**Background**

Schools and robotics clubs want a six-legged walking robot for teaching gait, coordination and sensing. Each leg has three driven joints, 18 in all. Pupils program it, walk it about a classroom table, build on it with plastic blocks and handle it roughly. The maker is a small sheet-metal and bench-assembly firm.

**Goals**

- Walk in any direction, with three feet down at a time, and pass over obstacles 10 mm high.
- Carry 0.1 kg of add-on modules on top while walking.
- Run for one hour on a charge, from a 7.4 V nominal supply.
- Detect obstacles ahead.
- Survive a joint being blocked or forced by hand.
- Let a teacher change the cells from outside, and replace any joint drive with hand tools, leaving the main electronics in place.

**Constraints**

- Volume: 3,000 robots a year.
- Standing size: no more than 270 × 270 mm on the table and 100 mm high, without add-ons.
- Mass: no more than 0.75 kg, without add-ons.
- Use: indoors, on tables and thin carpet, dry.
- Building blocks attach through 4.3 mm holes at 8 mm pitch, on the top and on the legs.
- The course's controller is an ESP32-DevKitC V4 board: two rows of 19 pins at 2.54 mm pitch, rows 25.4 mm apart, with USB-C. It plugs in, and its USB socket stays reachable.
- The schools' chargers give 8.4 V and 2 A through a 5.5 × 2.1 mm barrel plug. A wrong charger with the same plug must do no harm.
- A hardened die or a mould is justified only for pieces needed more than 10,000 times a year. Assembly is by hand, with screwdrivers and simple jigs.

**Design reasoning**

**What one leg has to carry**

The tripod gait sets the load. Two corner feet stand on one side and a lone middle foot on the other. I allow 0.67 kg for the robot and 0.1 kg for modules, so 0.77 × 9.81 = 7.55 N. The corner feet stand 82 mm from the centreline and the middle foot 108 mm, so the middle foot takes 82 / (82 + 108) = 43%, or 3.2 N.

The rough load is a pupil's hand. The drives need a slip clutch. At 0.35 N m, and 41.6 mm from lift axis to foot, it admits 0.35 / 0.0416 = 8.4 N at the foot.

**Design decisions**

1. **Splay the corner legs at 45°.** With all six legs pointing sideways, hips 57 mm apart would bring neighbouring knees within 33 mm of each other in a 30 mm stride (each moves 12 mm). A leg is 39.6 mm wide over its screw heads, so they would collide. Splayed, the standing knees are 96 mm apart along the body.

2. **Use one micro servo, borne on both sides, for all 18 joints.** A foot pushed sideways with 3.2 N, 68 mm below the knee, twists the joint by 0.22 N m. A single-ended output would take that on about 7 mm of shaft: 31 N at each bush. A drive disc on one side and an idler pivot on the other stand about 30 mm apart and see 7 N each. The bought servo gives 0.13 N m continuously, 0.26 N m stalled and 600°/s.

3. **Keep the leg short enough for that servo.** The links are 29 mm from swing to lift, 37.6 mm from lift to knee, and 70 mm from knee to foot.
   - Lift: in the standing pose, 42 mm out, a middle foot on a tripod would use the whole 0.13 N m. The gait therefore sets the middle feet 6 mm closer in. The worst lever walking ahead is then 37 mm: 3.2 N × 37 mm = 0.12 N m.
   - Knee: 3.2 N × 15 mm = 0.05 N m.
   - Swing: its axis is vertical, so weight asks no torque of it. Moving the body 30 mm in 0.2 s takes about 3 m/s², or 0.8 N a leg; × 66 mm = 0.05 N m.

4. **Give the joints room to step.** A 12 mm foot lift at the ends of the stride folds the thigh to 76° and the knee to 146°. The limits are 80° and 150°. The lift and knee servos are centred in their joints' ranges, so the knee needs 77° each way of the 90° available.

5. **Make every link fit the same 35 mm gap.** Servo and discs measure 35 mm over their outer faces, so coxa fork and thigh are both channels 35 mm inside and 38 mm outside. They are 1.5 mm 5052-H32, which bends at one thickness inside radius. At 18,000 a year, fork, seat, thigh and shin each justify a die. Moulded shells would also justify tools, but sheet is the maker's own trade and takes M2 threads directly, nearly four pitches deep. Left and right legs use the same pieces; the seat is turned over.

6. **Stack the body in three plates, with the cells lowest.** Two 18650 cells on the deck would stand above 90 mm and cover part of the block grid. They lie side by side under the main board instead, behind a hatch. The belly plate, chassis and deck are 1.5 mm 6061-T6, laser cut because 3,000 a year justifies no die. Posts 25 mm long separate them.

7. **Tie the middle hips down.** The chassis has a large central opening for plugs and controller, which leaves side strips only 6.5 mm wide near the middle hips. The foot's moment would twist them. An aluminium post behind each middle hip ties the chassis to the belly plate; the other posts are nylon.

8. **Feed the servos straight from the cells.** All 18 stalled draw 18 A. The 2.8 Ah cells are chosen to give 22 A, so no converter sits in that path. Each side has a resettable fuse, and the link between the cells is a 20 A fuse. The charge inlet closes only after the supply has stayed between 5.5 and 8.63 V for 2.5 s, so a 12 V or reversed charger is refused. A supply just inside that window could still bring a cell to 8.63 / 2 = 4.32 V, and an overcharged cell can catch fire. A two-cell detector on the main board therefore opens the inlet when either cell reaches 4.23 V, give or take 0.02 V.

9. **Route leads outside the sweep of the thigh.** The lift lead is tied to the edge of the fork's upper arm. The knee lead is tied on top of the thigh's web and arches freely to the body. The swing lead runs round its servo and up through the chassis opening.

10. **Put an ultrasonic module at the nose**, between chassis and belly plate. It limits the front legs to 40° forward, so they get 50° back.

**Making**

- Laser: chassis (then tapped), deck, belly plate and battery cover. The deck's upper side edges are chamfered after anodising. The sensor bracket is cut, bent and tapped.
- Dies: fork, seat, thigh, shin. Fork, seat and shin are tapped.
- Moulds: drive discs in PA6, idler discs in acetal, 54,000 of each a year, and silicone foot caps.
- Foam cell pads are cut with a steel-rule die.
- The main board is four-layer FR4.
- Bought: servos, controller, ultrasonic module, cells and holder, posts, screws, ties, connectors.

**Assembly**

1. Fit the swing servos into the chassis from below, centred, with their discs.
2. Fit the sensor to its bracket, and the bracket under the chassis.
3. Build each leg: seat on fork, lift servo, thigh, then the shin with its servo and foot. A jig holds each link at the servo's centre.
4. Slide the legs onto the swing servos, screw from above and below, and tie the leads.
5. Fit the posts. Bring up the belly plate with board and cell holder.
6. Plug in controller and leads, then screw on the deck.
7. Insert the cells, then the cover.

For service, two screws open the cell hatch. A swing servo comes out downward past notches in the belly plate once its leg and both its discs are off and, with the deck removed, its lead is unplugged.

**Check against the brief**

- Standing size: met, 240 × 234 mm and 84 mm over the knees. The knee leads arch slightly higher, inside 100 mm.
- Mass: met by estimate, about 0.67 kg against 0.75. My own aim of 0.58 kg is missed; to be weighed.
- Walking in any direction: met, with shorter steps sideways. There the middle knees reach their 150° limit, which cuts the stride from 30 to about 13 mm at a 12 mm foot lift.
- 10 mm obstacles: met by geometry. The lowest screw heads clear the floor by 15 mm. Feet lift 12 mm, which leaves 2 mm for play and sag; to be tested.
- Thin carpet: not shown. How far the feet, 9.2 mm wide but only 3.1 mm thick, sink into the pile, and what lift remains, is to be tested.
- 0.1 kg payload: met by calculation, with the mass still an estimate. Walking ahead takes 0.12 of 0.13 N m with the modules centred and nearly 0.13 with them at the deck's side edge. At the outer end of a 13 mm sideways step, modules at that edge ask 3.2 N × 42 mm = 0.134 N m. That is just over the continuous 0.13 N m but about half the stall torque. It lasts only a moment, and the leg is unloaded every other step, so the average stays below 0.13. The margin is thin, and peaks as the tripods change are to be tested.
- One hour: met by calculation, 2.8 Ah / 2.3 A = 73 minutes of non-stop walking. Standing at 1.7 A gives 99 minutes. Cells of 2.2 Ah would save a few grams but miss the hour by 3 minutes: 2.2 / 2.3 = 57 minutes of walking.
- Obstacle detection: provided; range to be tested.
- Forced joints: the clutch limits each disc screw to 0.35 / (4 × 0.007) = 12.5 N. To be tested.
- Blocked joints: missed. The servo stalls at 0.26 N m, before its clutch slips, and heats with 7.4 V × 1 A = 7.4 W until it burns out. Each servo port needs a cut-out against lasting stalls, its current and delay to be found by test; it takes board space.
- Cells and drives replaceable: met. The 39 × 68 mm hatch passes both cells, 37.5 × 65 mm together. Screws hold every drive; its lead unplugs, and any tie on it is cut and renewed.
- Block holes: met, 4.3 mm at 8 mm pitch in two rows on the deck and a pair in each shin.
- Controller: it plugs in. Its USB socket lies 32 mm in from the deck's rear edge, so access with common plugs is to be tested.
- Charger: 8.4 V and 2 A is accepted and anything outside 5.5 to 8.63 V refused. A supply between 8.4 and 8.63 V still passes, but the detector stops it at 4.23 + 0.02 = 4.25 V a cell at most, the top of the cell's tolerance. A right charger ends at 4.2 V, below the detector's lowest 4.21 V. The charge inlet does not regulate: the current depends on the charger, up to what the resettable 2.6 A fuse lets through, commonly about twice its rating before it trips. A stronger wrong charger is therefore not shown to be harmless: the inlet needs a 2 A current limit, as its socket is rated for no more. Cut-off and current are to be tested.

Trade-offs I accept:

- The disc screws have only 2.3 to 2.5 mm of plastic thread, so the driver must stop at 0.06 N m.
- There is no brake, so the body sinks when power is cut.
- The controller must stretch the knee as the thigh goes down, or a folded shin meets the seat.

The model below still lacks the stall cut-outs and the charge current limit. Without them it can't be released.

design.py (build123d, millimetres) builds the pieces and their assembly, and ends with product, the parts list, where each made piece names the folder of its shop programs. Its other words: bodies: what moves as one, the first standing still; joins: how the copies of a body hold; joints: a tree, each at 0 in the pose drawn; holds_by: the pair that keeps a setting, or hand, or load; flexible: thin and springy; cables: drawn only; order: each copy with the way it comes from, and how far; show: about six seconds of the product at work; yearly: how many are made in a year; spec: the ratings, loads, sizes and flows of such a product; drives: what moves each axis; tools: tool points with their payload; balances: it walks, flies, swims or balances. Part 1 of 2:

FILE: design.py
"""Desktop hexapod: six legs of three micro servos on an anodised aluminium frame. The sensor looks along -y."""
import math

from build123d import *


# Sheet and holes
SHEET, THIN_SHEET = 1.5, 1.2
BEND, THIN_BEND = 2 * SHEET, 2 * THIN_SHEET  # outside radii; 5052-H32 needs one thickness inside
CORNER_R = 0.75
M2, M2_CLEAR, M2_PILOT, M3, M3_CLEAR = 2.0, 2.2, 1.6, 3.0, 3.2  # M2 is tapped straight into the sheet, three pitches deep at least
BLOCK_PITCH, BLOCK_HOLE = 8.0, 4.3  # building-block pin grid

# Servo: z is the output axis, from the middle between the two discs; x points to the output's end
CASE_W, CASE_NOSE, CASE_TAIL = 12.0, 5.5, -17.5
CASE_TOP, CASE_BOTTOM, CASE_SEAMS = 9.0, -14.7, (-2.5, -11.3)
CASE_L, CASE_MID = CASE_NOSE - CASE_TAIL, (CASE_NOSE + CASE_TAIL) / 2
DOME_D, DOME_TOP, GEAR_DOME_D, GEAR_DOME_X = 11.4, 13.0, 6.0, -6.0
LUG_L, LUG_T, LUG_TOP, LUG_PITCH = 32.0, 2.4, 3.7, 27.5
LUG_BOTTOM = LUG_TOP - LUG_T
LUG_HOLES = [(CASE_MID + k * LUG_PITCH / 2, 0) for k in (1, -1)]
LEAD_Z, LEAD_D = -10.0, 1.2  # flat three-core lead, by its thickness
LEAD_W = 3 * LEAD_D
SERVO_TRAVEL = 90  # degrees each way from the centre
SPLINE_D, SPLINE_ROOT, SPLINE_TEETH, SPLINE_TOP = 4.9, 4.4, 20, 16.3  # 20-tooth micro servo spline
SHAFT_FOOT = 6.0
PIVOT_D, PIVOT_END, PIVOT_PLAY, END_PLAY = 4.5, -16.6, 0.1, 0.3  # the end play takes up the width of a bent fork
PIVOT_WELL = (7.6, 1.3)  # round the pivot, for the idler's hub
LABEL_X, LABEL, LABEL_DEPTH = -13.2, (7.0, 10.0), 0.15
SEAT_PLAY = 0.15  # round the case in its seat

# Discs
FORK_IN, FORK_OUT = 17.5, 17.5 + SHEET  # half widths of both forks
DISC_D, DISC_T, DISC_CIRCLE = 19.6, 2.5, 14.0
HUB_D, HUB_H = 10.0, 1.5
POCKET_R, POCKET_W, POCKET_ARC, POCKET_DEPTH, DISC_FILLET = 6.9, 3.4, 12.0, 1.4, 0.5  # coring under the forks
IDLER_RECESS = 6.8  # the washer head lies sunk in it, so that the idler is captive before the fork slides over it
IDLER_HUB_D, IDLER_HUB_H = 7.0, 1.0
IDLER_NOTCH = (1.2, 1.5)  # the assembly jig clocks the idler by it
DISC_SCREW_L, IDLER_DISC_SCREW_L = 4.0, 3.8  # the longest screw in the thinnest sheet still ends 0.12 inside the idler

# Leg: x points outward from the swing axis
COXA, THIGH, THIGH_RISE = 29.0, 37.6, 45.0
LIFT_Z = -CASE_MID  # the lift servo's case is centred on the fork
KNEE_X = COXA + THIGH * math.cos(math.radians(THIGH_RISE))
KNEE_Z = LIFT_Z + THIGH * math.sin(math.radians(THIGH_RISE))
SWING_RANGE, LIFT_RANGE, BEND_RANGE, KNEE_BEND = (-45, 45), (-45, 80), (0, 150), 122  # thigh and knee fold far enough for a full step at both ends of a stride
FRONT_SWING_RANGE = (-50, 40)  # the same 90 degrees; further forward the sensor is in the way
# Each servo's centre lies in the middle of its joint's range. With the output centred, the thigh stands whole spline teeth off the case's length: four at the lift,
# five at the knee. From there the lift needs 63 degrees each way and the knee 77, which leaves room to trim off half a tooth (9)
TOOTH = 360 / SPLINE_TEETH
LIFT_CENTRE, KNEE_CENTRE = (90 - THIGH_RISE) - 4 * TOOTH, 5 * TOOTH - (90 - THIGH_RISE)  # from the standing pose: -27 and +45

FORK_BACK, FORK_W, FORK_EYE, FORK_BLEND = 18.0, 16.0, 6.8, 8.0
FORK_HOLE_Y, FORK_HOLE_Z = 5.0, 13.5
SEAT_HALF, SEAT_LIP, SEAT_CHAMFER = 17.0, 6.5, 1.8
TIE_W, TIE_T, TIE_HEAD = 2.5, 1.0, (4.5, 4.5, 3.6)
TIE_X = 12.4  # a tie holds the lift lead on the edge of the fork's upper arm, below the sweep of the thigh's web

CHEEK_EYE, CHEEK_BELLY = 8.8, (20.3, -13.5)
WEB_TOP, WEB_L, WEB_WAIST = 9.2, 20.0, 14.2
WEB_NOTCH, WEB_SLOT, WEB_MARK = (23.5, 29.0), (25.5, 5.0), 1.6
BAR_W, BAR_X = (WEB_WAIST - WEB_SLOT[1]) / 2, THIGH / 2 - (WEB_WAIST + WEB_SLOT[1]) / 4  # the web between its slot and its hip-end edge
THIGH_TIE_Y = 5.0  # a tie round that bar holds the knee lead on top of the web; it sits between the lift servo's lug and lead
RELIEF, RELIEF_W = 0.8, 1.5  # notches below the ends of the web's bends
CHEEK_WINDOWS = [[(3, 3.7), (13.7, 3.7), (16.2, -9.2), (3, -7.2)], [(20.5, 3.7), (34, 3.7), (34, -7.4), (23.1, -9.5)]]

# Shin: x outward and y up from the knee
SHIN_HALF, SHIN_FRONT, SHIN_CROWN, SHIN_BROW = 17.5, 20.2, 8.0, -8.6
SHIN_HEEL, SHIN_CALF = 4.6, (9.0, -29.0)
SHIN_WINDOWS = [[(9.8, -1.2), (15.7, -10.2), (9.8, -16.0)], [(16.7, -13.8), (16.7, -39.5), (15.2, -39.5), (12.6, -23.0), (10.1, -20.2)]]
SHIN_HOLES = [(16.0, -45.7 - k * BLOCK_PITCH) for k in range(2)]
TOE_W, TOE_L, TOE_TILT = 7.6, 4.4, 22.0
CAP_WALL, CAP_GRIP = 0.8, 0.4  # the pocket is this much smaller than the toe
BARB_R, BARB_DEPTH, BARB_Y = 1.2, 0.6, -2.2  # a notch in each edge of the toe keeps the cap on
CAP_R = TOE_W / 2 + CAP_WALL

# Body, by heights above the floor
POST_L, POST_AF, POST_XY = 25.0, 4.7, (35.0, 41.0)
HIP_POSTS = [(k * POST_XY[0], 13.5) for k in (1, -1)]  # behind each middle hip, which would else twist the chassis
CHASSIS_Z = 44.0
CHASSIS_TOP = CHASSIS_Z + SHEET
DECK_Z, BELLY_TOP = CHASSIS_TOP + POST_L, CHASSIS_Z - POST_L
BELLY_Z = BELLY_TOP - SHEET
HIP_Z = CHASSIS_Z - LUG_TOP
ANKLE = (SHIN_FRONT - TOE_W / 2 * math.cos(math.radians(TOE_TILT)), CAP_R + TOE_L * math.cos(math.radians(TOE_TILT)) - HIP_Z - KNEE_Z)
CORNER_HIP, MIDDLE_HIP, CORNER_SPLAY = (31.6, 56.6), 43.5, 45.0
BODY_X, NOSE_Y, WAIST_X = 38.5, 70.5, 32.0

DECK_END, DECK_HORN = (20, 63), (22, 65)  # the bright rim runs on past each end, in a small horn
DECK_RIM = [DECK_HORN, (BODY_X, 48.5), (BODY_X, 12.5), (WAIST_X, 6)]
DECK_CHAMFER, DECK_CORNER_R, HORN_R = 0.9, 2.0, 0.5
DECK_BLOCK_HOLES = [*((k * BLOCK_PITCH, 2 * BLOCK_PITCH) for k in (1, 2, 3)), (22.2, 58.0), (27.8, 52.4)]
DECK_MODULE_HOLE, DECK_PIN_HOLES = (12.0, 29.2), [(4.0, 50.5), (4.0, BLOCK_PITCH)]
DECK_SIDE_SLOT, DECK_END_SLOT = ((16.0, 0), 20.0, 4.0), ((0, 36.3), 15.0, 5.0)
DECK_TRIANGLES = [[(11.7, 49.7), (23.4, 49.7), (15.0, 58.3)], [(1.9, 57.9), (8.2, 49.5), (11.6, 57.9)]]
SLIT_FIRST, SLIT_STEP, SLIT_SIZE, SLITS = (18.6, 33.4), (0.6, 2.25), (12.5, 1.1), 5

CHASSIS_RIM = [(33.2, NOSE_Y), (45.3, 58.4), (45.3, 56.3), (BODY_X, 49.5), (BODY_X, 18), (52.5, 9), (54.5, 7)]
CHASSIS_OPENING = [(7, 49.5), (23, 33.5), (32, 33.5), (32, 17), (20.5, 6.5)]
CHASSIS_ARROW = [(-2.8, 58.3), (2.8, 58.3), (0, 61.7)]

BELLY_RIM = [(24, -NOSE_Y), (24, -65), (20, -61), (20, -53), (28, -45.5), (BODY_X, -45.5), (BODY_X, -12.5), (WAIST_X, -6),
             (WAIST_X, 6), (BODY_X + 1, 8.5), (BODY_X + 1, 45.5), (13, 45.5), (5, 53.5)]  # rear half
HATCH = (39.0, 68.0)
BELLY_WINDOWS = [((29.0, 31.5), (12.0, 8.0)), ((29.0, -31.5), (12.0, 8.0)), ((28.0, -14.0), (9.0, 9.0)), ((0, -52.5), (26.0, 14.0))]  # on both sides
PASSAGE_PLAY, DRIVER_D = 0.5, 4.0  # a swing servo is unscrewed and drawn out past the belly plate
COVER, COVER_CHAMFER, COVER_HOLES = (42.0, 88.0), 11.0, [(0, 39.5), (0, -39.5)]
VENT, VENT_PITCH, VENTS = (15.0, 6.0), 18.0, 4  # one row, between the cells
PAD, PAD_T = (11.0, 56.0), 2.0  # a foam strip under each cell, squeezed 30%: it holds the cell up and off the metal
CLINCH_HOLE, CLINCH_BODY, CLINCH_SHANK = 4.2, (6.3, 1.5), 0.9  # self-clinching nut M3

# Ultrasonic sensor
EYE_D, EYE_L, EYE_PITCH, EYE_PLAY, EYE_WALL, LENS_SET = 16.0, 12.0, 26.3, 0.6, 0.8, 2.0
HORN_D, HORN_BOSS_D, HORN_DEPTH = 7.0, 2.4, 1.0
SONAR_Z, SONAR_BOARD, SONAR_HOLE_XY, SONAR_GAP = BELLY_TOP + POST_L / 2, (46.0, 21.0, 1.6), (21.0, 8.5), 2.0
FACE_W, TAB_W, TAB_L, TAB_HOLE_XY, FACE_NOTCH = 48.0, 33.0, 10.5, (12.5, -63.5), (11.0, 6.5)
FACE_RELIEF = (THIN_SHEET, THIN_BEND + 0.7)

# Electronics
STANDOFF_L, STANDOFF_XY, REAR_STANDOFF = 21.0, (28.0, 23.0), (0, 49.0)
BOARD_T, BOARD_Z = 1.6, BELLY_TOP + STANDOFF_L
BOARD_TOP = BOARD_Z + BOARD_T
BOARD_SIDE = [(29.5, 27), (32, 27), (32, 19), (24.5, 19), (24.5, 8), (21, 8)]
BOARD_END = 66.5  # the power switch and the charge socket stand at this edge, under the tail of the chassis
BOARD_FRONT, BOARD_REAR = [(7.5, -49)], [(11, 45.5), (11, 47.5), (14, 50.5), (14, BOARD_END)]
PIN_PITCH, PIN, HEADER_BASE, PIN_H = 2.54, 0.64, 2.5, 6.0
PIN_GRIP = PIN - 0.02  # the opening of a socket contact
PORT_X, PORT_Y = 19.7, {"front": -18.5, "middle": 15.5, "rear": 24.5}
SPARE_PORT = (-PORT_X, -28.0)
PORT_PINS = ("signal", "supply", "ground")  # along +x on all 21 ports of both sides, so that every plug goes on the same way round
PLUG = (7.7, 2.5, 14.0)  # three-pin servo plug
SOCKET_PITCH, SOCKET_W, SOCKET_H, SOCKET_WALL = 2.5, 4.9, 6.0, 0.7  # Molex 5267
I2C_PORTS, GPIO_PORT = [(0.5, -45.5), (0.5, -39.5)], (-2.0, -32.0)  # their tails come through the board before and behind the cell holder's front feet
PIN_STRIP, STRIP_PINS, STRIP_PITCH = (-14.2, -33.8), 4, 2.0  # the white strip beside the sockets: I2C on bare pins
STRIP_BASE, STRIP_PIN, STRIP_PIN_H = 2.0, 0.5, 4.0
STRIP_FOOT, STRIP_RISE = 2.1, 0.8  # it is surface-mounted, as a cell contact lies right under it
SENSOR_PLUG_H = 7.5
BUZZER_XY, BUZZER = (-10.0, -23.8), (9.0, 9.0)
# ESP32-DevKitC V4: two rows of 19 pins, 25.4 apart; its antenna stands out at the front, its USB socket faces the open rear
MODULE_Y, MODULE, MODULE_ROWS, MODULE_PINS, STRIP_H = 5.5, (27.9, 48.3, 1.6), 10 * PIN_PITCH, 19, 7.0
RADIO, ANTENNA_L, SHIELD = (18.0, 25.5, 0.8), 6.2, (15.8, 17.6, 2.3)
MODULE_Z = BOARD_TOP + STRIP_H + HEADER_BASE
CELL_D, CELL_L, CELL_PITCH, BAY_D = 18.4, 65.0, 19.1, 18.7  # 18650 cells, 2800 mAh and 22 A; on sale they go up to 18.6 across, and from 64.8 (flat top) to 67.3 (button top) long
HOLDER, HOLDER_R, HOLDER_FLOOR, HOLDER_FEET, HOLDER_SCREW_Y = (40.2, 77.7, 15.0), 2.0, 1.2, 1.5, 14.0
BAY_END = HOLDER[1] / 2 - HOLDER_FLOOR
CELL_Z = BOARD_Z - HOLDER_FEET - HOLDER_FLOOR - CELL_D / 2
FINGER_GAP, WALL_H = 36.0, 6.0  # the holder's walls are cut down to this height along the middle
SADDLE_RELIEF, FLOOR_WINDOW = 0.25, (8.0, 21.0)  # a cell lies on saddles at its ends, and the floor is open in the middle
RIBBON_W, RIBBON_T, RIBBON_TAIL = 12.0, 0.2, 22.0
BEAD_Y, BEAD_D, BEAD_LEAD, BEAD_PITCH = -8.7, 2.4, 0.4, 1.6  # thermistor in the groove between the cells
# A contact leaf gives 4 N for each mm. A 65 mm cell presses it back 1.0 from its free shape, and a 67.3 one 2.15; at 2.2 (520 MPa, of the 550 that it bears)
# its tip meets the end wall. It is drawn as it sits on the 65 mm cell, CONTACT_PRESS into it
CONTACT_Y, CONTACT_T, CONTACT_PRESS, CONTACT_HOLE = 37.4, 0.3, 0.3, 1.8
CONTACT_ROOT_W, CONTACT_TIP_W, CONTACT_SHOULDER = 12.0, 6.0, 0.6
CONTACT_RUN, CONTACT_TIP = (2.8, 2.0), (2.4, 4.3)  # the run from its root, inward and below the board; its tip, inward and below the cell's axis
JACK_XY, JACK = (-7.5, BOARD_END - 13), (9.0, 14.0, 11.0)  # 5.5 x 2.1 barrel socket under the board
JACK_PIN, JACK_SLOT, JACK_SLOTS = (JACK_XY[0], JACK_XY[1] + 0.3), (3.0, 1.0), [((0, 0), 0), ((0, 6), 0), ((4.7, 3), 90)]
SWITCH_XY, SWITCH, KNOB, SWITCH_THROW = (7.5, BOARD_END - 2.4), (8.6, 4.4, 4.7), (2.0, 4.0, 2.0), 2.0  # C&K OS102011MA1Q, under the board
SWITCH_LUG_PITCH, SWITCH_LUG_HOLE = 8.2, 1.5
RISER_X, RISER_Y = 28.8, (31.3, 16.5)  # where the swing leads of corner and middle legs come up

POST_THREAD, POST_STUD = 8.0, 8.0
WAFER_HEAD, WASHER_HEAD, M3_WAFER_HEAD = (4.0, 0.8), (6.2, 0.8), (5.6, 1.2)
LOW_HEAD, HEX_KEY = (4.0, 1.1), 1.3  # under the swing servos: a straight 1.3 key passes 1.5 from the case, and so clears the lead there

# name: x, y and heading of the hip, and the side of the leg on which the servo outputs lie
LEGS = {f"{side} {place}": (k * x, y, 90 - k * (90 - heading), -k)
        for side, k in (("left", 1), ("right", -1))
        for place, x, y, heading in (("front", CORNER_HIP[0], -CORNER_HIP[1], -CORNER_SPLAY), ("middle", MIDDLE_HIP, 0, 0), ("rear", *CORNER_HIP, CORNER_SPLAY))}
PORTS = {name: (math.copysign(PORT_X, leg[0]), PORT_Y[name.split()[1]]) for name, leg in LEGS.items()}
UP = (Align.CENTER, Align.CENTER, Align.MIN)
DOWN = (Align.CENTER, Align.CENTER, Align.MAX)


def four(x, y):
    """A place in all four quadrants."""
    return list(dict.fromkeys((a * x, b * y) for b in (1, -1) for a in (1, -1)))


def both_sides(points):
    """An outline from its +x half."""
    return [*points, *((-x, y) for x, y in reversed(points))]


def all_round(points):
    """An outline from its first quadrant, given clockwise."""
    return both_sides([*points, *((x, -y) for x, y in reversed(points))])


def rounded(points, radius=CORNER_R):
    with BuildSketch() as shape:
        with BuildLine():
            Polyline(*points, close=True)
        make_face()
        fillet(shape.vertices(), radius)
    face = shape.face()
    return face if face.normal_at().Z > 0 else -face


def disc_holes():
    return PolarLocations(DISC_CIRCLE / 2, 4)


def spline_outline():
    return rounded([((SPLINE_ROOT if k % 2 else SPLINE_D) / 2 * math.cos(k * math.pi / SPLINE_TEETH),
                     (SPLINE_ROOT if k % 2 else SPLINE_D) / 2 * math.sin(k * math.pi / SPLINE_TEETH)) for k in range(2 * SPLINE_TEETH)], 0.1)


def channel(half, top, thickness=SHEET, bend=BEND):
    """Section of a web with its two bends: 2 x half wide outside, its outer face at top."""
    with BuildSketch() as section:
        with Locations((0, top - 2 * bend)):
            RectangleRounded(2 * half, 4 * bend, bend)
            RectangleRounded(2 * (half - thickness), 4 * bend - 2 * thickness, bend - thickness, mode=Mode.SUBTRACT)
        split(bisect_by=Plane.XZ.offset(bend - top), keep=Keep.BOTTOM)
    return section.sketch


# ---------------------------------------------------------------- legs

def fork_arm():
    """One arm of the coxa fork, up to its bend."""
    with BuildSketch() as arm:
        Circle(DISC_D / 2)
        Rectangle(FORK_BACK - BEND, FORK_W, align=(Align.MIN, Align.CENTER))
        fillet([v for v in arm.vertices() if 0 < v.X < DISC_D / 2], FORK_BLEND)
        Circle(FORK_EYE / 2, mode=Mode.SUBTRACT)
        with disc_holes():
            Circle(M2_CLEAR / 2, mode=Mode.SUBTRACT)
    return arm.sketch


def make_coxa_fork():
    with BuildPart() as fork:
        for z in (FORK_IN, -FORK_OUT):
            extrude(Pos(0, 0, z) * fork_arm(), SHEET)
        extrude(Plane((0, 0, 0), (0, 0, 1), (0, 1, 0)) * channel(FORK_OUT, FORK_BACK), FORK_W / 2, both=True)
        with BuildSketch(Plane.YZ.offset(FORK_BACK)):
            with Locations(*four(FORK_HOLE_Y, FORK_HOLE_Z)):  # tapped M2; one pair for a left leg, one for a right
                Circle(M2 / 2)
        extrude(amount=-SHEET, mode=Mode.SUBTRACT)
    return fork.part


def servo_jaws(half):
    """The open side of a seat, from its upper lip round the case to its lower lip; the case is centred on the origin."""
    x, y = CASE_W / 2 + SEAT_PLAY, CASE_L / 2 + SEAT_PLAY
    upper = [(SEAT_LIP - SEAT_CHAMFER, half), (SEAT_LIP, half - SEAT_CHAMFER), (SEAT_LIP, y), (-x, y)]
    return [*upper, *((a, -b) for a, b in reversed(upper))]


def seat_plate():
    """The coxa seat's plate, from its bend outward."""
    root = FORK_BACK + BEND
    with BuildSketch() as plate:
        Polygon(*reversed([(root, SEAT_HALF), *((COXA + x, y) for x, y in servo_jaws(SEAT_HALF)), (root, -SEAT_HALF)]), align=None)
        fillet([v for v in plate.vertices() if v.X > root + 0.1], 0.5)
    return plate.sketch


def seat_flange():
    """The coxa seat's flange, from its bend to its edge."""
    with BuildSketch() as flange:
        with Locations((LUG_BOTTOM - BEND, 0)):
            Rectangle(FORK_W / 2 + LUG_BOTTOM - BEND, 2 * SEAT_HALF, align=(Align.MAX, Align.CENTER))
        fillet(flange.vertices().group_by(Axis.X)[0], 1)
        with Locations((-FORK_HOLE_Y, FORK_HOLE_Z), (-FORK_HOLE_Y, -FORK_HOLE_Z)):
            Circle(M2_CLEAR / 2, mode=Mode.SUBTRACT)
    return flange.sketch


SEAT_HOLES = [(COXA, k * LUG_PITCH / 2) for k in (1, -1)]


def make_coxa_seat():
    with BuildPart() as seat:
        with BuildSketch(Plane.XZ.offset(-LUG_BOTTOM)):
            add(seat_plate())
            with Locations(*SEAT_HOLES):
                Circle(M2 / 2, mode=Mode.SUBTRACT)
        extrude(amount=SHEET)
        with BuildSketch():
            with Locations((FORK_BACK + BEND, LUG_BOTTOM - BEND)):
                Circle(BEND)
                Circle(BEND - SHEET, mode=Mode.SUBTRACT)
                Rectangle(BEND, BEND, align=(Align.MAX, Align.MIN), mode=Mode.INTERSECT)
        extrude(amount=SEAT_HALF, both=True)
        extrude(Plane.YZ.offset(FORK_BACK) * seat_flange(), SHEET)
    return seat.part


def tangent(x, side):
    """Where the cheek's lower edge leaves the round end at x."""
    dx, dy = CHEEK_BELLY[0] - x, CHEEK_BELLY[1]
    angle = math.atan2(dy, dx) + side * math.acos(DISC_D / 2 / math.hypot(dx, dy))
    return x + DISC_D / 2 * math.cos(angle), DISC_D / 2 * math.sin(angle)


def thigh_cheek():
    """One cheek of the thigh, up to its bend: the lift axis at the origin, the knee on x."""
    r, root = DISC_D / 2, WEB_TOP - BEND
    with BuildSketch() as cheek:
        Polygon(tangent(0, -1), CHEEK_BELLY, tangent(THIGH, 1), (THIGH, root), (0, root), align=None)
        fillet(cheek.vertices().sort_by(Axis.Y)[0], 5)
        for window in CHEEK_WINDOWS:
            add(rounded(window, 0.5), mode=Mode.SUBTRACT)
        with Locations((0, 0), (THIGH, 0)):
            Circle(r)
            Circle(CHEEK_EYE / 2, mode=Mode.SUBTRACT)
            with disc_holes():
                Circle(M2_CLEAR / 2, mode=Mode.SUBTRACT)
        with Locations(*[((THIGH + k * (WEB_L + RELIEF_W)) / 2, root - RELIEF + BEND) for k in (1, -1)]):
            SlotOverall(2 * BEND, RELIEF_W, rotation=90, mode=Mode.SUBTRACT)
    return cheek.sketch


def thigh_web():
    """The thigh's web between its bends, centred on the origin."""
    edge = FORK_OUT - BEND
    with BuildSketch() as web:
        Polygon(*reversed(all_round([(WEB_L / 2, edge), (WEB_L / 2, WEB_NOTCH[1] / 2), (WEB_WAIST / 2, WEB_NOTCH[0] / 2)])), align=None)
        fillet([v for v in web.vertices() if abs(v.Y) < edge - 0.1], 1)
        SlotOverall(*WEB_SLOT, rotation=90, mode=Mode.SUBTRACT)
        with Locations((WEB_SLOT[1] / 2, 0)):  # marks the knee end
            Circle(WEB_MARK / 2, mode=Mode.SUBTRACT)
    return web.sketch


def make_thigh():
    with BuildPart() as thigh:
        extrude(Plane.YZ.offset(THIGH / 2) * channel(FORK_OUT, WEB_TOP), WEB_L / 2, both=True)
        with Locations((THIGH / 2, 0, WEB_TOP)):
            Box(WEB_L, 2 * (FORK_OUT - BEND), SHEET, align=DOWN, mode=Mode.SUBTRACT)
        extrude(Pos(THIGH / 2, 0, WEB_TOP) * thigh_web(), -SHEET)
        for y in (FORK_IN, -FORK_OUT):
            extrude(Plane.XZ.offset(y) * thigh_cheek(), SHEET)
    return thigh.part


TOE = Pos(*ANKLE) * Rot(0, 0, -TOE_TILT)
SHIN_LUG_HOLES = [(0, x) for x, _ in LUG_HOLES]


def toe_outline(radius):
    """A round-ended tongue that hangs from the origin."""
    with BuildSketch() as toe:
        Rectangle(2 * radius, TOE_L, align=(Align.CENTER, Align.MAX))
        with Locations((0, -TOE_L)):
            Circle(radius)
        split(bisect_by=Plane.XZ)
    return toe.sketch


def barbs(radius):
    with BuildSketch() as notches:
        with Locations(*[(k * (radius + BARB_R - BARB_DEPTH), BARB_Y) for k in (1, -1)]):
            Circle(BARB_R)
    return notches.sketch


def shin_outline():
    ankle = [tuple((TOE * Pos(k * TOE_W / 2, 0)).position)[:2] for k in (-1, 1)]
    jaws = [(-x, CASE_MID + y) for x, y in servo_jaws(SHIN_HALF)]
    with BuildSketch() as shin:
        Polygon((SHIN_FRONT, SHIN_BROW), (SHIN_CROWN, CASE_MID + SHIN_HALF), *jaws, (SHIN_HEEL, CASE_MID - SHIN_HALF), SHIN_CALF, *ankle, align=None)
        fillet([v for v in shin.vertices() if v.Y > ANKLE[1] + TOE_W], 0.5)
        add(TOE * toe_outline(TOE_W / 2))
        add(TOE * barbs(TOE_W / 2), mode=Mode.SUBTRACT)
        for window in SHIN_WINDOWS:
            add(rounded(window, 0.5), mode=Mode.SUBTRACT)
        with Locations(*SHIN_HOLES):
            Circle(BLOCK_HOLE / 2, mode=Mode.SUBTRACT)
    return shin.sketch


def make_shin():
    with BuildPart() as shin:
        extrude(shin_outline(), SHEET)
        with Locations(*SHIN_LUG_HOLES):
            Cylinder(M2 / 2, SHEET, align=UP, mode=Mode.SUBTRACT)
    return shin.part


def make_foot_cap():
    with BuildPart() as cap:
        extrude(toe_outline(CAP_R), SHEET / 2 + CAP_WALL, both=True)
        fillet([e for e in cap.edges() if abs(e.center().Z) > SHEET / 2 and e.center().Y < -0.1], 0.5)
        with BuildSketch():
            add(toe_outline((TOE_W - CAP_GRIP) / 2))
            add(barbs((TOE_W - CAP_GRIP) / 2), mode=Mode.SUBTRACT)
        extrude(amount=(SHEET - CAP_GRIP) / 2, both=True, mode=Mode.SUBTRACT)
    return cap.part


def disc_pockets():
    """The coring between a disc's screw holes, under z = 0."""
    with BuildPart() as pockets:
        with BuildSketch():
            for k in range(4):
                with BuildLine(mode=Mode.PRIVATE) as middle:
                    CenterArc((0, 0), POCKET_R, 45 + 90 * k - POCKET_ARC / 2, POCKET_ARC)
                SlotArc(middle.edge(), POCKET_W)
        extrude(amount=POCKET_DEPTH, dir=(0, 0, -1))
        fillet(pockets.edges().group_by(Axis.Z)[0], DISC_FILLET)
    return pockets.part


def make_drive_disc():
    """Its outer face lies on z = 0, the hub below."""
    with BuildPart() as disc:
        Cylinder(DISC_D / 2, DISC_T, align=DOWN)
        Cylinder(HUB_D / 2, DISC_T + HUB_H, align=DOWN)
        fillet(disc.edges().filter_by(GeomType.CIRCLE).group_by(Axis.Z)[1].sort_by(SortBy.RADIUS)[0], DISC_FILLET)
        chamfer(disc.edges().filter_by(GeomType.CIRCLE).sort_by(Axis.Z)[0], 0.8)
        chamfer(disc.edges().filter_by(GeomType.CIRCLE).sort_by(Axis.Z)[-1], 0.3)  # lead-in for the fork
        extrude(Pos(0, 0, SPLINE_TOP - FORK_IN) * spline_outline(), -DISC_T - HUB_H, mode=Mode.SUBTRACT)  # line to line; the output screw draws it home
        with Locations((0, 0, -DISC_T - HUB_H)):  # lead-in for the spline
            Cone(SPLINE_D / 2 + 0.15, SPLINE_ROOT / 2 - 0.05, 0.45, align=UP, mode=Mode.SUBTRACT)
        add(disc_pockets(), mode=Mode.SUBTRACT)
        Hole(M2_CLEAR / 2)
        with disc_holes():  # cored, for thread-forming screws
            Hole(M2_PILOT / 2)
    return disc.part


def make_idler_disc():
    """Its outer face lies on z = 0, the hub below."""
    with BuildPart() as disc:
        Cylinder(DISC_D / 2, DISC_T, align=DOWN)
        Cylinder(IDLER_HUB_D / 2, DISC_T + IDLER_HUB_H, align=DOWN)
        chamfer(disc.edges().filter_by(GeomType.CIRCLE).sort_by(Axis.Z)[-1], 0.3)  # lead-in for the fork
        with Locations((-DISC_D / 2, 0)):
            Box(*IDLER_NOTCH, DISC_T, align=DOWN, mode=Mode.SUBTRACT)
        with Locations(Location((0, 0, -DISC_T - IDLER_HUB_H), (180, 0, 0))):
            CounterSinkHole((PIVOT_D + 2 * PIVOT_PLAY) / 2, PIVOT_D / 2 + 0.4, counter_sink_angle=90)
        Hole(IDLER_RECESS / 2, FORK_IN + PIVOT_END + END_PLAY)
        add(disc_pockets(), mode=Mode.SUBTRACT)
        with disc_holes():  # cored, for thread-forming screws
            Hole(M2_PILOT / 2)
    return disc.part


def tie_loop(bundle):
    """A tie's strap round the outline of what it binds."""
    with BuildSketch() as loop:
        Polygon(*bundle, align=None)
        offset(amount=TIE_T)
        Polygon(*bundle, align=None, mode=Mode.SUBTRACT)
    return loop.sketch


def tie_head():
    """It hangs under z = 0, with the pocket of its pawl."""
    with BuildPart() as head:
        Box(*TIE_HEAD, align=DOWN)
        with Locations((0, 0, -TIE_T)):
            Box(TIE_W, TIE_W, TIE_HEAD[2], align=DOWN, mode=Mode.SUBTRACT)
    return head.part


def make_cable_tie():
    """Round the fork's upper arm and the lift lead, which stands against the arm's -y edge; its head is below."""
    edge, low, high = FORK_W / 2, (FORK_IN + FORK_OUT - LEAD_W) / 2, (FORK_IN + FORK_OUT + LEAD_W) / 2
    with BuildPart() as tie:
        extrude(Plane.YZ * tie_loop([(edge, FORK_IN), (edge, FORK_OUT), (0, FORK_OUT), (-edge, high), (-edge - LEAD_D, high), (-edge - LEAD_D, low), (-edge, low), (0, FORK_IN)]),
                TIE_W / 2, both=True)
        add(Pos(0, edge / 2, FORK_IN) * tie_head())
    return tie.part


def make_thigh_tie():
    """Through the web's slot, round its bar and the knee lead that lies on z = 0; its head is below."""
    with BuildPart() as tie:
        extrude(Plane.XZ * tie_loop([(-BAR_W / 2, -SHEET), (BAR_W / 2, -SHEET), (BAR_W / 2, LEAD_D), (-BAR_W / 2, LEAD_D)]), TIE_W / 2, both=True)
        add(Pos(0, 0, -SHEET) * tie_head())
    return tie.part


def make_servo_case():
    with BuildPart() as case:
        with BuildSketch(Plane.XY.offset(CASE_BOTTOM)):
            with Locations((CASE_MID, 0)):
                RectangleRounded(CASE_L, CASE_W, 0.6)
        extrude(amount=CASE_TOP - CASE_BOTTOM)
        for z in CASE_SEAMS:  # between the three parts of the case
            with BuildSketch(Plane.XY.offset(z)):
                with Locations((CASE_MID, 0)):
                    Rectangle(CASE_L, CASE_W)
                    RectangleRounded(CASE_L - 0.2, CASE_W - 0.2, 0.5, mode=Mode.SUBTRACT)
            extrude(amount=0.15, mode=Mode.SUBTRACT)
        with Locations(*[(CASE_MID + x, y, CASE_BOTTOM) for x, y in four(CASE_L / 2, CASE_W / 2)]):  # recesses of the case screws
            Box(3.2, 4.4, CASE_SEAMS[1] - CASE_BOTTOM, align=UP, mode=Mode.SUBTRACT)
        with Locations((CASE_NOSE, 0, LEAD_Z)):  # lead outlet
            Box(2, LEAD_W, LEAD_D + 0.2, mode=Mode.SUBTRACT)
        with BuildSketch(Plane.XY.offset(LUG_BOTTOM)):
            with Locations((CASE_MID, 0)):
                RectangleRounded(LUG_L, CASE_W, 1)
            with Locations(*LUG_HOLES):
                Circle(M2_CLEAR / 2, mode=Mode.SUBTRACT)
            with Locations(*[(CASE_MID + k * LUG_L / 2, 0) for k in (1, -1)]):
                Rectangle(LUG_L - LUG_PITCH, 0.9, mode=Mode.SUBTRACT)
        extrude(amount=LUG_T)
        with BuildSketch(Plane.XY.offset(CASE_TOP)):
            Circle(DOME_D / 2)
            Rectangle(2 * CASE_NOSE - 0.2, CASE_W, mode=Mode.INTERSECT)
            with Locations((GEAR_DOME_X, 0)):
                Circle(GEAR_DOME_D / 2)
        extrude(amount=DOME_TOP - CASE_TOP)
        with Locations((LABEL_X, 0, CASE_TOP)):  # recess of the type label
            Box(*LABEL, LABEL_DEPTH, align=DOWN, mode=Mode.SUBTRACT)
        with Locations((0, 0, CASE_BOTTOM)):
            Cylinder(PIVOT_WELL[0] / 2, PIVOT_WELL[1], align=UP, mode=Mode.SUBTRACT)
        with Locations((0, 0, PIVOT_END)):
            Cylinder(PIVOT_D / 2, CASE_BOTTOM + PIVOT_WELL[1] - PIVOT_END, align=UP)
        chamfer(case.faces().sort_by(Axis.Z)[0].edges(), 0.3)
        with Locations((0, 0, PIVOT_END)):
            Cylinder(M2 / 2, 5, align=UP, mode=Mode.SUBTRACT)
        with Locations((0, 0, SHAFT_FOOT)):
            Cylinder(SPLINE_D / 2 + 0.03, DOME_TOP - SHAFT_FOOT, align=UP, mode=Mode.SUBTRACT)
    return case.part


def make_servo_output():
    with BuildPart() as shaft:
        with Locations((0, 0, SHAFT_FOOT)):
            Cylinder(SPLINE_D / 2, DOME_TOP + 0.3 - SHAFT_FOOT, align=UP)
        extrude(Pos(0, 0, DOME_TOP) * spline_outline(), SPLINE_TOP - DOME_TOP)
        with Locations((0, 0, SPLINE_TOP)):
            Cylinder(M2 / 2, 6, align=DOWN, mode=Mode.SUBTRACT)
    return shaft.part


# ---------------------------------------------------------------- body

def deck_outline():
    with BuildSketch() as deck:
        Polygon(*reversed(all_round([DECK_END, *DECK_RIM])), align=None)
        fillet([v for v in deck.vertices() if abs(v.X) > DECK_HORN[0] + 1], DECK_CORNER_R)
        fillet([v for v in deck.vertices() if abs(v.X) < DECK_HORN[0] + 1], HORN_R)
        with BuildSketch(mode=Mode.PRIVATE) as quarter:
            with Locations(*DECK_BLOCK_HOLES):
                Circle(BLOCK_HOLE / 2)
            with Locations(POST_XY, DECK_MODULE_HOLE):
                Circle(M3_CLEAR / 2)
            with Locations(*DECK_PIN_HOLES):
                Circle(M2 / 2)
            with Locations(*[(SLIT_FIRST[0] + k * SLIT_STEP[0], SLIT_FIRST[1] + k * SLIT_STEP[1]) for k in range(SLITS)]):
                SlotOverall(*SLIT_SIZE)
            for triangle in DECK_TRIANGLES:
                add(rounded(triangle, 0.5))
            mirror(about=Plane.YZ)
            mirror(about=Plane.XZ)
        add([f if f.normal_at().Z > 0 else -f for f in quarter.faces()], mode=Mode.SUBTRACT)
        for place, length, width in (DECK_SIDE_SLOT, DECK_END_SLOT):
            with Locations(*four(*place)):
                SlotOverall(length, width, mode=Mode.SUBTRACT)
    return deck.sketch


def deck_side(run_out=4.0):
    """The line of the deck's chamfered +x side, run out past both ends."""
    first, second = Vector(*DECK_RIM[0]), Vector(*DECK_RIM[1])
    half = [tuple(first + (first - second).normalized() * run_out)[:2], *DECK_RIM[1:]]
    with BuildLine() as side:
        FilletPolyline(*half, *((x, -y) for x, y in reversed(half)), radius=DECK_CORNER_R)
    return side.wire()


def make_deck():
    side = deck_side()
    with BuildPart() as rim:
        with BuildSketch(Plane(side @ 0 + Vector(0, 0, SHEET), (side % 0).cross(Vector(0, 0, -1)), side % 0)):
            Polygon((-DECK_CHAMFER - 0.2, 0.2), (0.2, -DECK_CHAMFER - 0.2), (0.2, 0.2), align=None)
        sweep(path=Pos(0, 0, SHEET) * side)
        mirror(about=Plane.YZ)
    with BuildPart() as deck:
        extrude(deck_outline(), SHEET)
        add(rim.part, mode=Mode.SUBTRACT)
    return deck.part


HIP_PLACES = [Location((x, y), heading) for x, y, heading, _ in LEGS.values()]
CHASSIS_LUG_HOLES = [tuple((hip * Pos(*hole)).position)[:2] for hip in HIP_PLACES for hole in LUG_HOLES]
TAB_HOLES = [(k * TAB_HOLE_XY[0], TAB_HOLE_XY[1]) for k in (1, -1)]
STANDOFFS = [*four(*STANDOFF_XY), REAR_STANDOFF]


def chassis_outline():
    with BuildSketch() as chassis:
        add(rounded(all_round(CHASSIS_RIM), 1.5))
        add(rounded(all_round(CHASSIS_OPENING), 2), mode=Mode.SUBTRACT)
        with Locations(*[hip * Pos(CASE_MID, 0) for hip in HIP_PLACES]):
            RectangleRounded(CASE_L + 2 * SEAT_PLAY, CASE_W + 2 * SEAT_PLAY, 0.5, mode=Mode.SUBTRACT)
        for k in (1, -1):
            add(rounded([(x, k * y) for x, y in CHASSIS_ARROW], 0.3), mode=Mode.SUBTRACT)
        with Locations(*four(*POST_XY), *HIP_POSTS):
            Circle(M3_CLEAR / 2, mode=Mode.SUBTRACT)
        with Locations(*TAB_HOLES):
            Circle(M2_CLEAR / 2, mode=Mode.SUBTRACT)
    return chassis.sketch


def make_chassis():
    with BuildPart() as chassis:
        extrude(chassis_outline(), SHEET)
        with Locations(*CHASSIS_LUG_HOLES):
            Cylinder(M2 / 2, SHEET, align=UP, mode=Mode.SUBTRACT)
    return chassis.part


def belly_outline():
    with BuildSketch() as belly:
        Polygon(*both_sides(BELLY_RIM), align=None)
        with Locations(*[hip * Pos(CASE_TAIL - PASSAGE_PLAY, 0) for hip in HIP_PLACES]):
            Rectangle(CASE_L, CASE_W + 2 * PASSAGE_PLAY, align=(Align.MIN, Align.CENTER), mode=Mode.SUBTRACT)
        fillet(belly.vertices(), 1.5)
        with Locations(*[hip * Pos(CASE_TAIL, 0) for hip in HIP_PLACES]):
            SlotCenterToCenter(LUG_PITCH - CASE_L, DRIVER_D, mode=Mode.SUBTRACT)
        RectangleRounded(*HATCH, 1.5, mode=Mode.SUBTRACT)
        for (x, y), size in BELLY_WINDOWS:
            with Locations(*{(x, y), (-x, y)}):
                RectangleRounded(*size, 2, mode=Mode.SUBTRACT)
        with Locations(*four(*POST_XY), *HIP_POSTS, *STANDOFFS):
            Circle(M3_CLEAR / 2, mode=Mode.SUBTRACT)
        with Locations(*TAB_HOLES):
            Circle(M2_CLEAR / 2, mode=Mode.SUBTRACT)
        with Locations(*COVER_HOLES):
            Circle(CLINCH_HOLE / 2, mode=Mode.SUBTRACT)
    return belly.sketch


def make_belly_plate():
    with BuildPart() as belly:
        extrude(belly_outline(), SHEET)
    return belly.part


def cover_outline():
    with BuildSketch() as cover:
        Rectangle(*COVER)
        chamfer(cover.vertices(), COVER_CHAMFER)
        fillet(cover.vertices(), 2)
        with GridLocations(0, VENT_PITCH, 1, VENTS):
            SlotOverall(*VENT, rotation=90, mode=Mode.SUBTRACT)
        with Locations(*COVER_HOLES):
            Circle(M3_CLEAR / 2, mode=Mode.SUBTRACT)
    return cover.sketch


def make_battery_cover():
    with BuildPart() as cover:
        extrude(cover_outline(), THIN_SHEET)
    return cover.part


def pad_outline():
    with BuildSketch() as pad:
        RectangleRounded(*PAD, 2)
    return pad.sketch


def make_cell_pad():
    with BuildPart() as pad:
        extrude(pad_outline(), PAD_T)
    return pad.part


EYES = [(k * EYE_PITCH / 2, 0) for k in (1, -1)]


def bracket_face():
    """The sensor bracket's face without its bends, centred on the origin."""
    with BuildSketch() as face:
        RectangleRounded(FACE_W, POST_L, 1)
        with Locations(*four(0, POST_L / 2)):
            Rectangle(TAB_W, 2 * THIN_BEND, mode=Mode.SUBTRACT)
        with Locations(*four((TAB_W + FACE_RELIEF[0]) / 2, POST_L / 2)):
            SlotOverall(2 * FACE_RELIEF[1], FACE_RELIEF[0], rotation=90, mode=Mode.SUBTRACT)
        with Locations((0, -POST_L / 2)):
            RectangleRounded(FACE_NOTCH[0], 2 * FACE_NOTCH[1], 1.5, mode=Mode.SUBTRACT)
        with Locations(*EYES):
            Circle((EYE_D + EYE_PLAY) / 2, mode=Mode.SUBTRACT)
        with Locations(*four(*SONAR_HOLE_XY)):
            Circle(M2_CLEAR / 2, mode=Mode.SUBTRACT)
    return face.sketch


def make_sensor_bracket():
    """The face's outside lies on z = 0, the tabs point to -z."""
    with BuildPart() as bracket:
        extrude(Plane.YZ * channel(POST_L / 2, 0, THIN_SHEET, THIN_BEND), TAB_W / 2, both=True)
        Box(TAB_W, POST_L - 2 * THIN_BEND, THIN_SHEET, align=DOWN, mode=Mode.SUBTRACT)
        with Locations(*[(0, k * (POST_L - THIN_SHEET) / 2, -THIN_BEND) for k in (1, -1)]):
            Box(TAB_W, THIN_SHEET, TAB_L - THIN_BEND, align=DOWN)
        with Locations((0, -POST_L / 2, 0)):  # the notch parts the lower tab in two
            Box(FACE_NOTCH[0], 2 * THIN_BEND, TAB_L, align=DOWN, mode=Mode.SUBTRACT)
        fillet(bracket.edges().filter_by(Axis.Y).group_by(Axis.Z)[0], 1)
        extrude(bracket_face(), -THIN_SHEET)
        with Locations(*[Location((x, 0, -NOSE_Y - y), (90, 0, 0)) for x, y in TAB_HOLES]):
            Cylinder(M2 / 2, POST_L, mode=Mode.SUBTRACT)
    return bracket.part


# ---------------------------------------------------------------- electronics

BOARD_RIM = both_sides([*BOARD_FRONT, *((x, -y) for x, y in BOARD_SIDE), *reversed(BOARD_SIDE), *BOARD_REAR])
HOLDER_SCREWS = four(0, HOLDER_SCREW_Y)


def board_outline():
    return rounded(BOARD_RIM, 1)


def make_main_board():
    with BuildPart() as board:
        extrude(board_outline(), BOARD_T)
        with Locations(*STANDOFFS):
            Cylinder(M3_CLEAR / 2, BOARD_T, align=UP, mode=Mode.SUBTRACT)
        with Locations(*HOLDER_SCREWS):
            Cylinder(M2_CLEAR / 2, BOARD_T, align=UP, mode=Mode.SUBTRACT)
        with Locations(*four(CELL_PITCH / 2, CONTACT_Y)):
            Cylinder(CONTACT_HOLE / 2, BOARD_T, align=UP, mode=Mode.SUBTRACT)
        with Locations(SWITCH_XY), GridLocations(SWITCH_LUG_PITCH, 0, 2, 1):
            Cylinder(SWITCH_LUG_HOLE / 2, BOARD_T, align=UP, mode=Mode.SUBTRACT)
        with BuildSketch():
            with Locations(JACK_PIN), Locations(*[Location(*slot) for slot in JACK_SLOTS]):
                SlotOverall(*JACK_SLOT)
        extrude(amount=BOARD_T, mode=Mode.SUBTRACT)
    return board.part


def make_servo_header():
    """Three servo ports side by side, each with its pins along x."""
    with BuildPart() as header:
        Box(3 * PIN_PITCH, 3 * PIN_PITCH, HEADER_BASE, align=UP)
        with GridLocations(PIN_PITCH, PIN_PITCH, 3, 3):
            Box(PIN, PIN, HEADER_BASE + PIN_H, align=UP)
    return header.part


def make_pin_strip():
    """It stands on the feet of its pins, which point to each side in turn."""
    with BuildPart() as strip:
        with Locations((0, 0, STRIP_RISE)):
            Box(STRIP_PITCH, STRIP_PINS * STRIP_PITCH, STRIP_BASE, align=UP)
        with Locations(*[Location((0, ((STRIP_PINS - 1) / 2 - k) * STRIP_PITCH), 180 * k) for k in range(STRIP_PINS)]):
            Box(STRIP_PIN, STRIP_PIN, STRIP_RISE + STRIP_BASE + STRIP_PIN_H, align=UP)
            Box(STRIP_FOOT, STRIP_PIN, STRIP_PIN, align=(Align.MIN, Align.CENTER, Align.MIN))
    return strip.part


def make_servo_plug():
    """Its cores lie along x as the pins of a port do; the chamfers mark the ground end."""
    with BuildPart() as plug:
        Box(*PLUG, align=UP)
        chamfer(plug.edges().filter_by(Axis.Z).group_by(Axis.X)[-1 if PORT_PINS[-1] == "ground" else 0], 0.5)
        with GridLocations(PIN_PITCH, 0, 3, 1):
            Box(PIN_GRIP, PIN, PIN_H + 0.5, align=UP, mode=Mode.SUBTRACT)
    return plug.part

def socket_mouth(pins):
    """A socket's opening with its two keyways."""
    with BuildSketch() as mouth:
        Rectangle(pins * SOCKET_PITCH + 1, SOCKET_W - 3 * SOCKET_WALL)
        with Locations(*[(k * (pins - 1) * SOCKET_PITCH / 2, SOCKET_WALL) for k in (1, -1)]):
            Rectangle(1.2, SOCKET_W - 3 * SOCKET_WALL)
    return mouth.sketch


def make_socket(pins):
    with BuildPart() as socket:
        Box(pins * SOCKET_PITCH + 1 + 2 * SOCKET_WALL, SOCKET_W, SOCKET_H, align=UP)
        extrude(Pos(0, 0, 1) * socket_mouth(pins), SOCKET_H, mode=Mode.SUBTRACT)
        with GridLocations(SOCKET_PITCH, 0, pins, 1):
            Box(PIN, PIN, SOCKET_H - 1, align=UP)
    return socket.part


def make_sensor_plug():
    with BuildPart() as plug:
        extrude(Pos(0, 0, 1) * socket_mouth(4), SENSOR_PLUG_H - 1)
        with GridLocations(SOCKET_PITCH, 0, 4, 1):
            Box(PIN_GRIP, PIN, SOCKET_H - 0.5, align=UP, mode=Mode.SUBTRACT)
    return plug.part


def make_socket_strip():
    with BuildPart() as strip:
        Box(PIN_PITCH, MODULE_PINS * PIN_PITCH, STRIP_H, align=UP)
        with Locations((0, 0, STRIP_H)), GridLocations(0, PIN_PITCH, 1, MODULE_PINS):
            Box(PIN_GRIP, PIN, PIN_H + 0.5, align=DOWN, mode=Mode.SUBTRACT)
    return strip.part


def make_esp32_module():
    with BuildPart() as module:
        with BuildSketch():
            RectangleRounded(*MODULE[:2], 1.5)
        extrude(amount=MODULE[2])
        with GridLocations(MODULE_ROWS, 0, 2, 1):
            Box(PIN_PITCH, MODULE_PINS * PIN_PITCH, HEADER_BASE, align=DOWN)
        with Locations((0, 0, MODULE[2] + 1)), GridLocations(MODULE_ROWS, PIN_PITCH, 2, MODULE_PINS):
            Box(PIN, PIN, 1 + MODULE[2] + HEADER_BASE + PIN_H, align=DOWN)
        with Locations((0, (RADIO[1] - MODULE[1]) / 2 - ANTENNA_L, MODULE[2])):
            Box(*RADIO, align=UP)
        with Locations(*[(k * 8, MODULE[1] / 2 - 4, MODULE[2]) for k in (1, -1)]):  # reset and boot buttons
            Box(3, 4, 1.6, align=UP)
            Cylinder(0.9, 2.2, align=UP)
        with Locations((0, 10, MODULE[2])):  # serial bridge
            Box(5, 5, 0.9, align=UP)
    return module.part


def make_radio_shield():
    with BuildPart() as shield:
        with Locations((0, (SHIELD[1] - MODULE[1]) / 2 + 0.7, MODULE[2] + RADIO[2])):
            Box(*SHIELD, align=UP)
    return shield.part


def make_usb_socket():
    """USB-C receptacle, with its mouth toward +y."""
    mouth = Plane.XZ.offset(-MODULE[1] / 2 - 1)
    with BuildPart() as usb:
        with BuildSketch(mouth):
            with Locations((0, MODULE[2] + 1.6)):
                SlotOverall(8.9, 3.2)
        extrude(amount=7.3)
        with BuildSketch(mouth):
            with Locations((0, MODULE[2] + 1.6)):
                SlotOverall(8.34, 2.56)
                Rectangle(6.7, 0.7, mode=Mode.SUBTRACT)
        extrude(amount=6.2, mode=Mode.SUBTRACT)
    return usb.part


def make_buzzer():
    with BuildPart() as buzzer:
        Cylinder(BUZZER[0] / 2, BUZZER[1], align=UP)
        with Locations((0, 0, BUZZER[1])):
            Hole(0.8, 2)
    return buzzer.part


def make_charge_socket():
    """It hangs under z = 0 with its mouth toward +y."""
    with BuildPart() as jack:
        Box(*JACK, align=(Align.CENTER, Align.MIN, Align.MAX))
        with BuildSketch(Plane.XZ.offset(-JACK[1])):
            with Locations((0, -6.5)):
                Circle(6.3 / 2)
                Circle(2.0 / 2, mode=Mode.SUBTRACT)
        extrude(amount=9.5, mode=Mode.SUBTRACT)
    return jack.part


def make_power_switch():
    """It hangs under z = 0 with its slot toward +y."""
    with BuildPart() as switch:
        Box(*SWITCH, align=DOWN)
        with Locations((0, SWITCH[1] / 2, -SWITCH[2] / 2)):
            Box(KNOB[0] + SWITCH_THROW, SWITCH[1], KNOB[2] + 0.1, mode=Mode.SUBTRACT)
    return switch.part


def make_switch_knob():
    with BuildPart() as knob:
        Box(KNOB[0], KNOB[1] + SWITCH[1] / 2, KNOB[2], align=(Align.CENTER, Align.MIN, Align.CENTER))
        chamfer(knob.edges().group_by(Axis.Y)[-1], 0.2)
    return knob.part


def make_cell_holder():
    """Its feet end at z = 0; the bays open downward."""
    axis, run = CELL_Z - BOARD_Z, CONTACT_Y - CONTACT_RUN[0] - 1.5
    with BuildPart() as holder:
        with Locations((0, 0, -HOLDER_FEET)):
            Box(*HOLDER, align=DOWN)
        fillet(holder.edges().filter_by(Axis.Z), HOLDER_R)
        with BuildSketch(Plane.XZ):
            with Locations(*[(k * CELL_PITCH / 2, axis - (BAY_D - CELL_D) / 2) for k in (1, -1)]):
                Circle(BAY_D / 2)
                Rectangle(BAY_D, BAY_D, align=(Align.CENTER, Align.MAX))
        extrude(amount=BAY_END, both=True, mode=Mode.SUBTRACT)
        with Locations(*[(x, y, -HOLDER_FEET) for x, y in four(CELL_PITCH / 2, (run + BAY_END) / 2)]):  # room for the leaves
            Box(CONTACT_ROOT_W + 0.6, BAY_END - run, -axis, align=DOWN, mode=Mode.SUBTRACT)
        with Locations((0, 0, -HOLDER_FEET - WALL_H)):
            Box(HOLDER[0], FINGER_GAP, HOLDER[2], align=DOWN, mode=Mode.SUBTRACT)
        with Locations(*[Location((k * CELL_PITCH / 2, 0, axis), (90, 0, 0)) for k in (1, -1)]):
            Cylinder(CELL_D / 2 + SADDLE_RELIEF, FINGER_GAP, mode=Mode.SUBTRACT)
        Box(*FLOOR_WINDOW, HOLDER[2], align=DOWN, mode=Mode.SUBTRACT)
        with Locations(*HOLDER_SCREWS, *four(HOLDER[0] / 2 - 2, 5)):
            Cylinder(2, HOLDER_FEET, align=DOWN)
        with Locations(*HOLDER_SCREWS):
            Cylinder(M2_PILOT / 2, 5.5, align=DOWN, mode=Mode.SUBTRACT)
        with Locations(*four(CELL_PITCH / 2, CONTACT_Y)):  # feet that clamp the leaves' roots
            Box(CONTACT_ROOT_W + 2, HOLDER[1] - 2 * CONTACT_Y, HOLDER_FEET, align=DOWN)
            Box(CONTACT_HOLE - 0.3, CONTACT_T, HOLDER_FEET, align=DOWN, mode=Mode.SUBTRACT)
            with Locations((0, 0, -CONTACT_SHOULDER)):
                Box(CONTACT_ROOT_W, CONTACT_T, HOLDER_FEET - CONTACT_SHOULDER, align=DOWN, mode=Mode.SUBTRACT)
    return holder.part


def make_cell_contact():
    """A tapered leaf. From its root at y = 0 it runs toward -y and hangs down onto the cell; its tail goes through the board at z = 0."""
    axis, reach = CELL_Z - BOARD_Z, CONTACT_Y - CELL_L / 2 + CONTACT_PRESS - CONTACT_T / 2
    (run, drop), (tip, below) = CONTACT_RUN, CONTACT_TIP
    with BuildPart() as contact:
        with BuildSketch(Plane.YZ):
            with BuildLine():
                FilletPolyline((0, -CONTACT_SHOULDER), (0, -drop), (-run, -drop), (-reach, axis + 1), (-reach, axis - 1), (-tip, axis - below), radius=2.5 * CONTACT_T)
            trace(line_width=CONTACT_T)
        extrude(amount=CONTACT_ROOT_W / 2, both=True)
        with BuildSketch(Plane.XZ):
            Polygon(*both_sides([(CONTACT_TIP_W / 2, 2 * axis), (CONTACT_TIP_W / 2, axis + 1), (CONTACT_ROOT_W / 2, -drop - 1), (CONTACT_ROOT_W / 2, 0)]), align=None)
        extrude(amount=2 * reach, both=True, mode=Mode.INTERSECT)
        with Locations((0, 0, -CONTACT_SHOULDER)):
            Box(CONTACT_HOLE - 0.3, CONTACT_T, CONTACT_SHOULDER + BOARD_T + 0.8, align=UP)
    return contact.part


def make_cell():
    with BuildPart() as cell:
        Cylinder(CELL_D / 2, CELL_L - 1.2, align=UP)
        chamfer(cell.edges().filter_by(GeomType.CIRCLE), 0.4)
        Cylinder(3.3, CELL_L, align=UP)
    return cell.part


def make_pull_ribbon():
    """In the holder's frame. It is glued to one side wall and runs behind both cells; its free end is folded under them."""
    r, x, axis = (CELL_D + RIBBON_T) / 2, CELL_PITCH / 2, CELL_Z - BOARD_Z
    wall, lip = (HOLDER[0] + RIBBON_T) / 2, -HOLDER_FEET - WALL_H - RIBBON_T / 2
    chord = math.sqrt(r ** 2 - (lip - axis) ** 2)
    with BuildPart() as ribbon:
        with BuildSketch(Plane.XZ):
            with Locations((x, axis), (-x, axis)):
                Circle(r + RIBBON_T / 2)
                Circle(r - RIBBON_T / 2, mode=Mode.SUBTRACT)
            with Locations((-x, lip - RIBBON_T / 2)):
                Rectangle(2 * CELL_D, CELL_D, align=(Align.MIN, Align.MAX), mode=Mode.SUBTRACT)
            with Locations((0, lip)):  # under the rib
                Rectangle(2 * (x - chord), RIBBON_T)
            with Locations((x + chord, lip)):  # under the side wall
                Rectangle(wall - x - chord, RIBBON_T, align=(Align.MIN, Align.CENTER))
            with Locations((wall, lip - RIBBON_T / 2)):
                Rectangle(RIBBON_T, WALL_H, align=(Align.CENTER, Align.MIN))
            with Locations((-x, axis - r)):
                Rectangle(RIBBON_TAIL, RIBBON_T, align=(Align.MIN, Align.CENTER))
        extrude(amount=RIBBON_W / 2, both=True)
    return ribbon.part


def make_cell_thermistor():
    """Its leads end at the board's underside, z = 0; the bead lies on both cells."""
    depth = BOARD_Z - CELL_Z - math.sqrt(((CELL_D + BEAD_D) / 2) ** 2 - (CELL_PITCH / 2) ** 2)
    with BuildPart() as thermistor:
        with Locations((0, 0, -depth)):
            Sphere(BEAD_D / 2)
        with GridLocations(0, BEAD_PITCH, 1, 2):
            Box(BEAD_LEAD, BEAD_LEAD, depth, align=DOWN)
    return thermistor.part


def make_sonar_board():
    """Its front lies on z = 0."""
    with BuildPart() as board:
        with BuildSketch():
            RectangleRounded(*SONAR_BOARD[:2], 1.5)
        extrude(amount=-SONAR_BOARD[2])
        with Locations(*four(*SONAR_HOLE_XY)):
            Cylinder(1.8, SONAR_GAP, align=UP)
            Hole(M2 / 2)
        with Locations((0, -7.5, 0)):  # crystal
            Box(5, 3.2, 1.2, align=UP)
        with Locations(*[(k * 13, 0, -SONAR_BOARD[2]) for k in (1, -1)]):  # controller and amplifier
            Box(6, 9, 1.5, align=DOWN)
    return board.part


def make_sonar_barrel():
    with BuildPart() as barrel:
        Cylinder(EYE_D / 2, EYE_L, align=UP)
        fillet(barrel.edges().sort_by(Axis.Z)[-1], 0.5)
        with Locations((0, 0, EYE_L)):
            Hole(EYE_D / 2 - EYE_WALL, EYE_L / 2)
    return barrel.part


def make_sonar_lens():
    """The lit cone in a barrel."""
    r, top = EYE_D / 2 - EYE_WALL, EYE_L - 0.5
    with BuildPart() as lens:
        with BuildSketch(Plane.XZ):
            Polygon((0, EYE_L / 2), (r, EYE_L / 2), (r, top), (r - 0.3, top), (r - 2, top - LENS_SET), (0, top - LENS_SET), align=None)
        revolve(axis=Axis.Z)
        with Locations((0, 0, top - LENS_SET)):  # the transducer's dished horn and its boss
            Cone(HORN_BOSS_D / 2, HORN_D / 2, HORN_DEPTH, align=DOWN, mode=Mode.SUBTRACT)
            Cylinder(HORN_BOSS_D / 2 - 0.3, HORN_DEPTH, align=DOWN)
    return lens.part


# ---------------------------------------------------------------- fasteners

def make_screw(d, length, head, dome=0.3, key=None):
    """Screw with a cross recess, or with a socket for a hexagon key: the head stands on z = 0."""
    with BuildPart() as screw:
        Cylinder(head[0] / 2, head[1], align=UP)
        fillet(screw.edges().sort_by(Axis.Z)[-1], dome)
        Cylinder(d / 2, length, align=DOWN)
        chamfer(screw.edges().sort_by(Axis.Z)[0], 0.12 * d)
        if key:
            with BuildSketch(Plane.XY.offset(head[1])):
                RegularPolygon(key / 2, 6, major_radius=False)
            extrude(amount=-0.9 * head[1], mode=Mode.SUBTRACT)
        else:
            with Locations((0, 0, head[1])), PolarLocations(0, 2, angular_range=180):
                Box(1.05 * d, 0.25 * d, 0.7 * head[1], align=DOWN, mode=Mode.SUBTRACT)
    return screw.part


def make_clinch_nut():
    with BuildPart() as nut:
        Cylinder(CLINCH_BODY[0] / 2, CLINCH_BODY[1], align=UP)
        Cylinder(CLINCH_HOLE / 2, CLINCH_SHANK, align=DOWN)
        Cylinder(M3 / 2, 2 * CLINCH_BODY[1], mode=Mode.SUBTRACT)
    return nut.part


def make_post(length, stud=0.0):
    """M3 hexagon post, tapped at both ends or with a stud below."""
    with BuildPart() as post:
        with BuildSketch():
            RegularPolygon(POST_AF / 2, 6, major_radius=False)
        extrude(amount=length)
        with Locations((0, 0, length)):
            Hole(M3 / 2, POST_THREAD)
        if stud:
            Cylinder(M3 / 2, stud, align=DOWN)
        else:
            Cylinder(M3 / 2, POST_THREAD, align=UP, mode=Mode.SUBTRACT)
    return post.part


# ---------------------------------------------------------------- places

FLIP = Rot(180, 0, 0)
HIPS = [Location((x, y, HIP_Z), (0, 0, heading)) for x, y, heading, _ in LEGS.values()]
SIDES = [leg[3] for leg in LEGS.values()]
THIGHS = [hip * Location((COXA, 0, LIFT_Z), (0, -THIGH_RISE, 0)) for hip in HIPS]
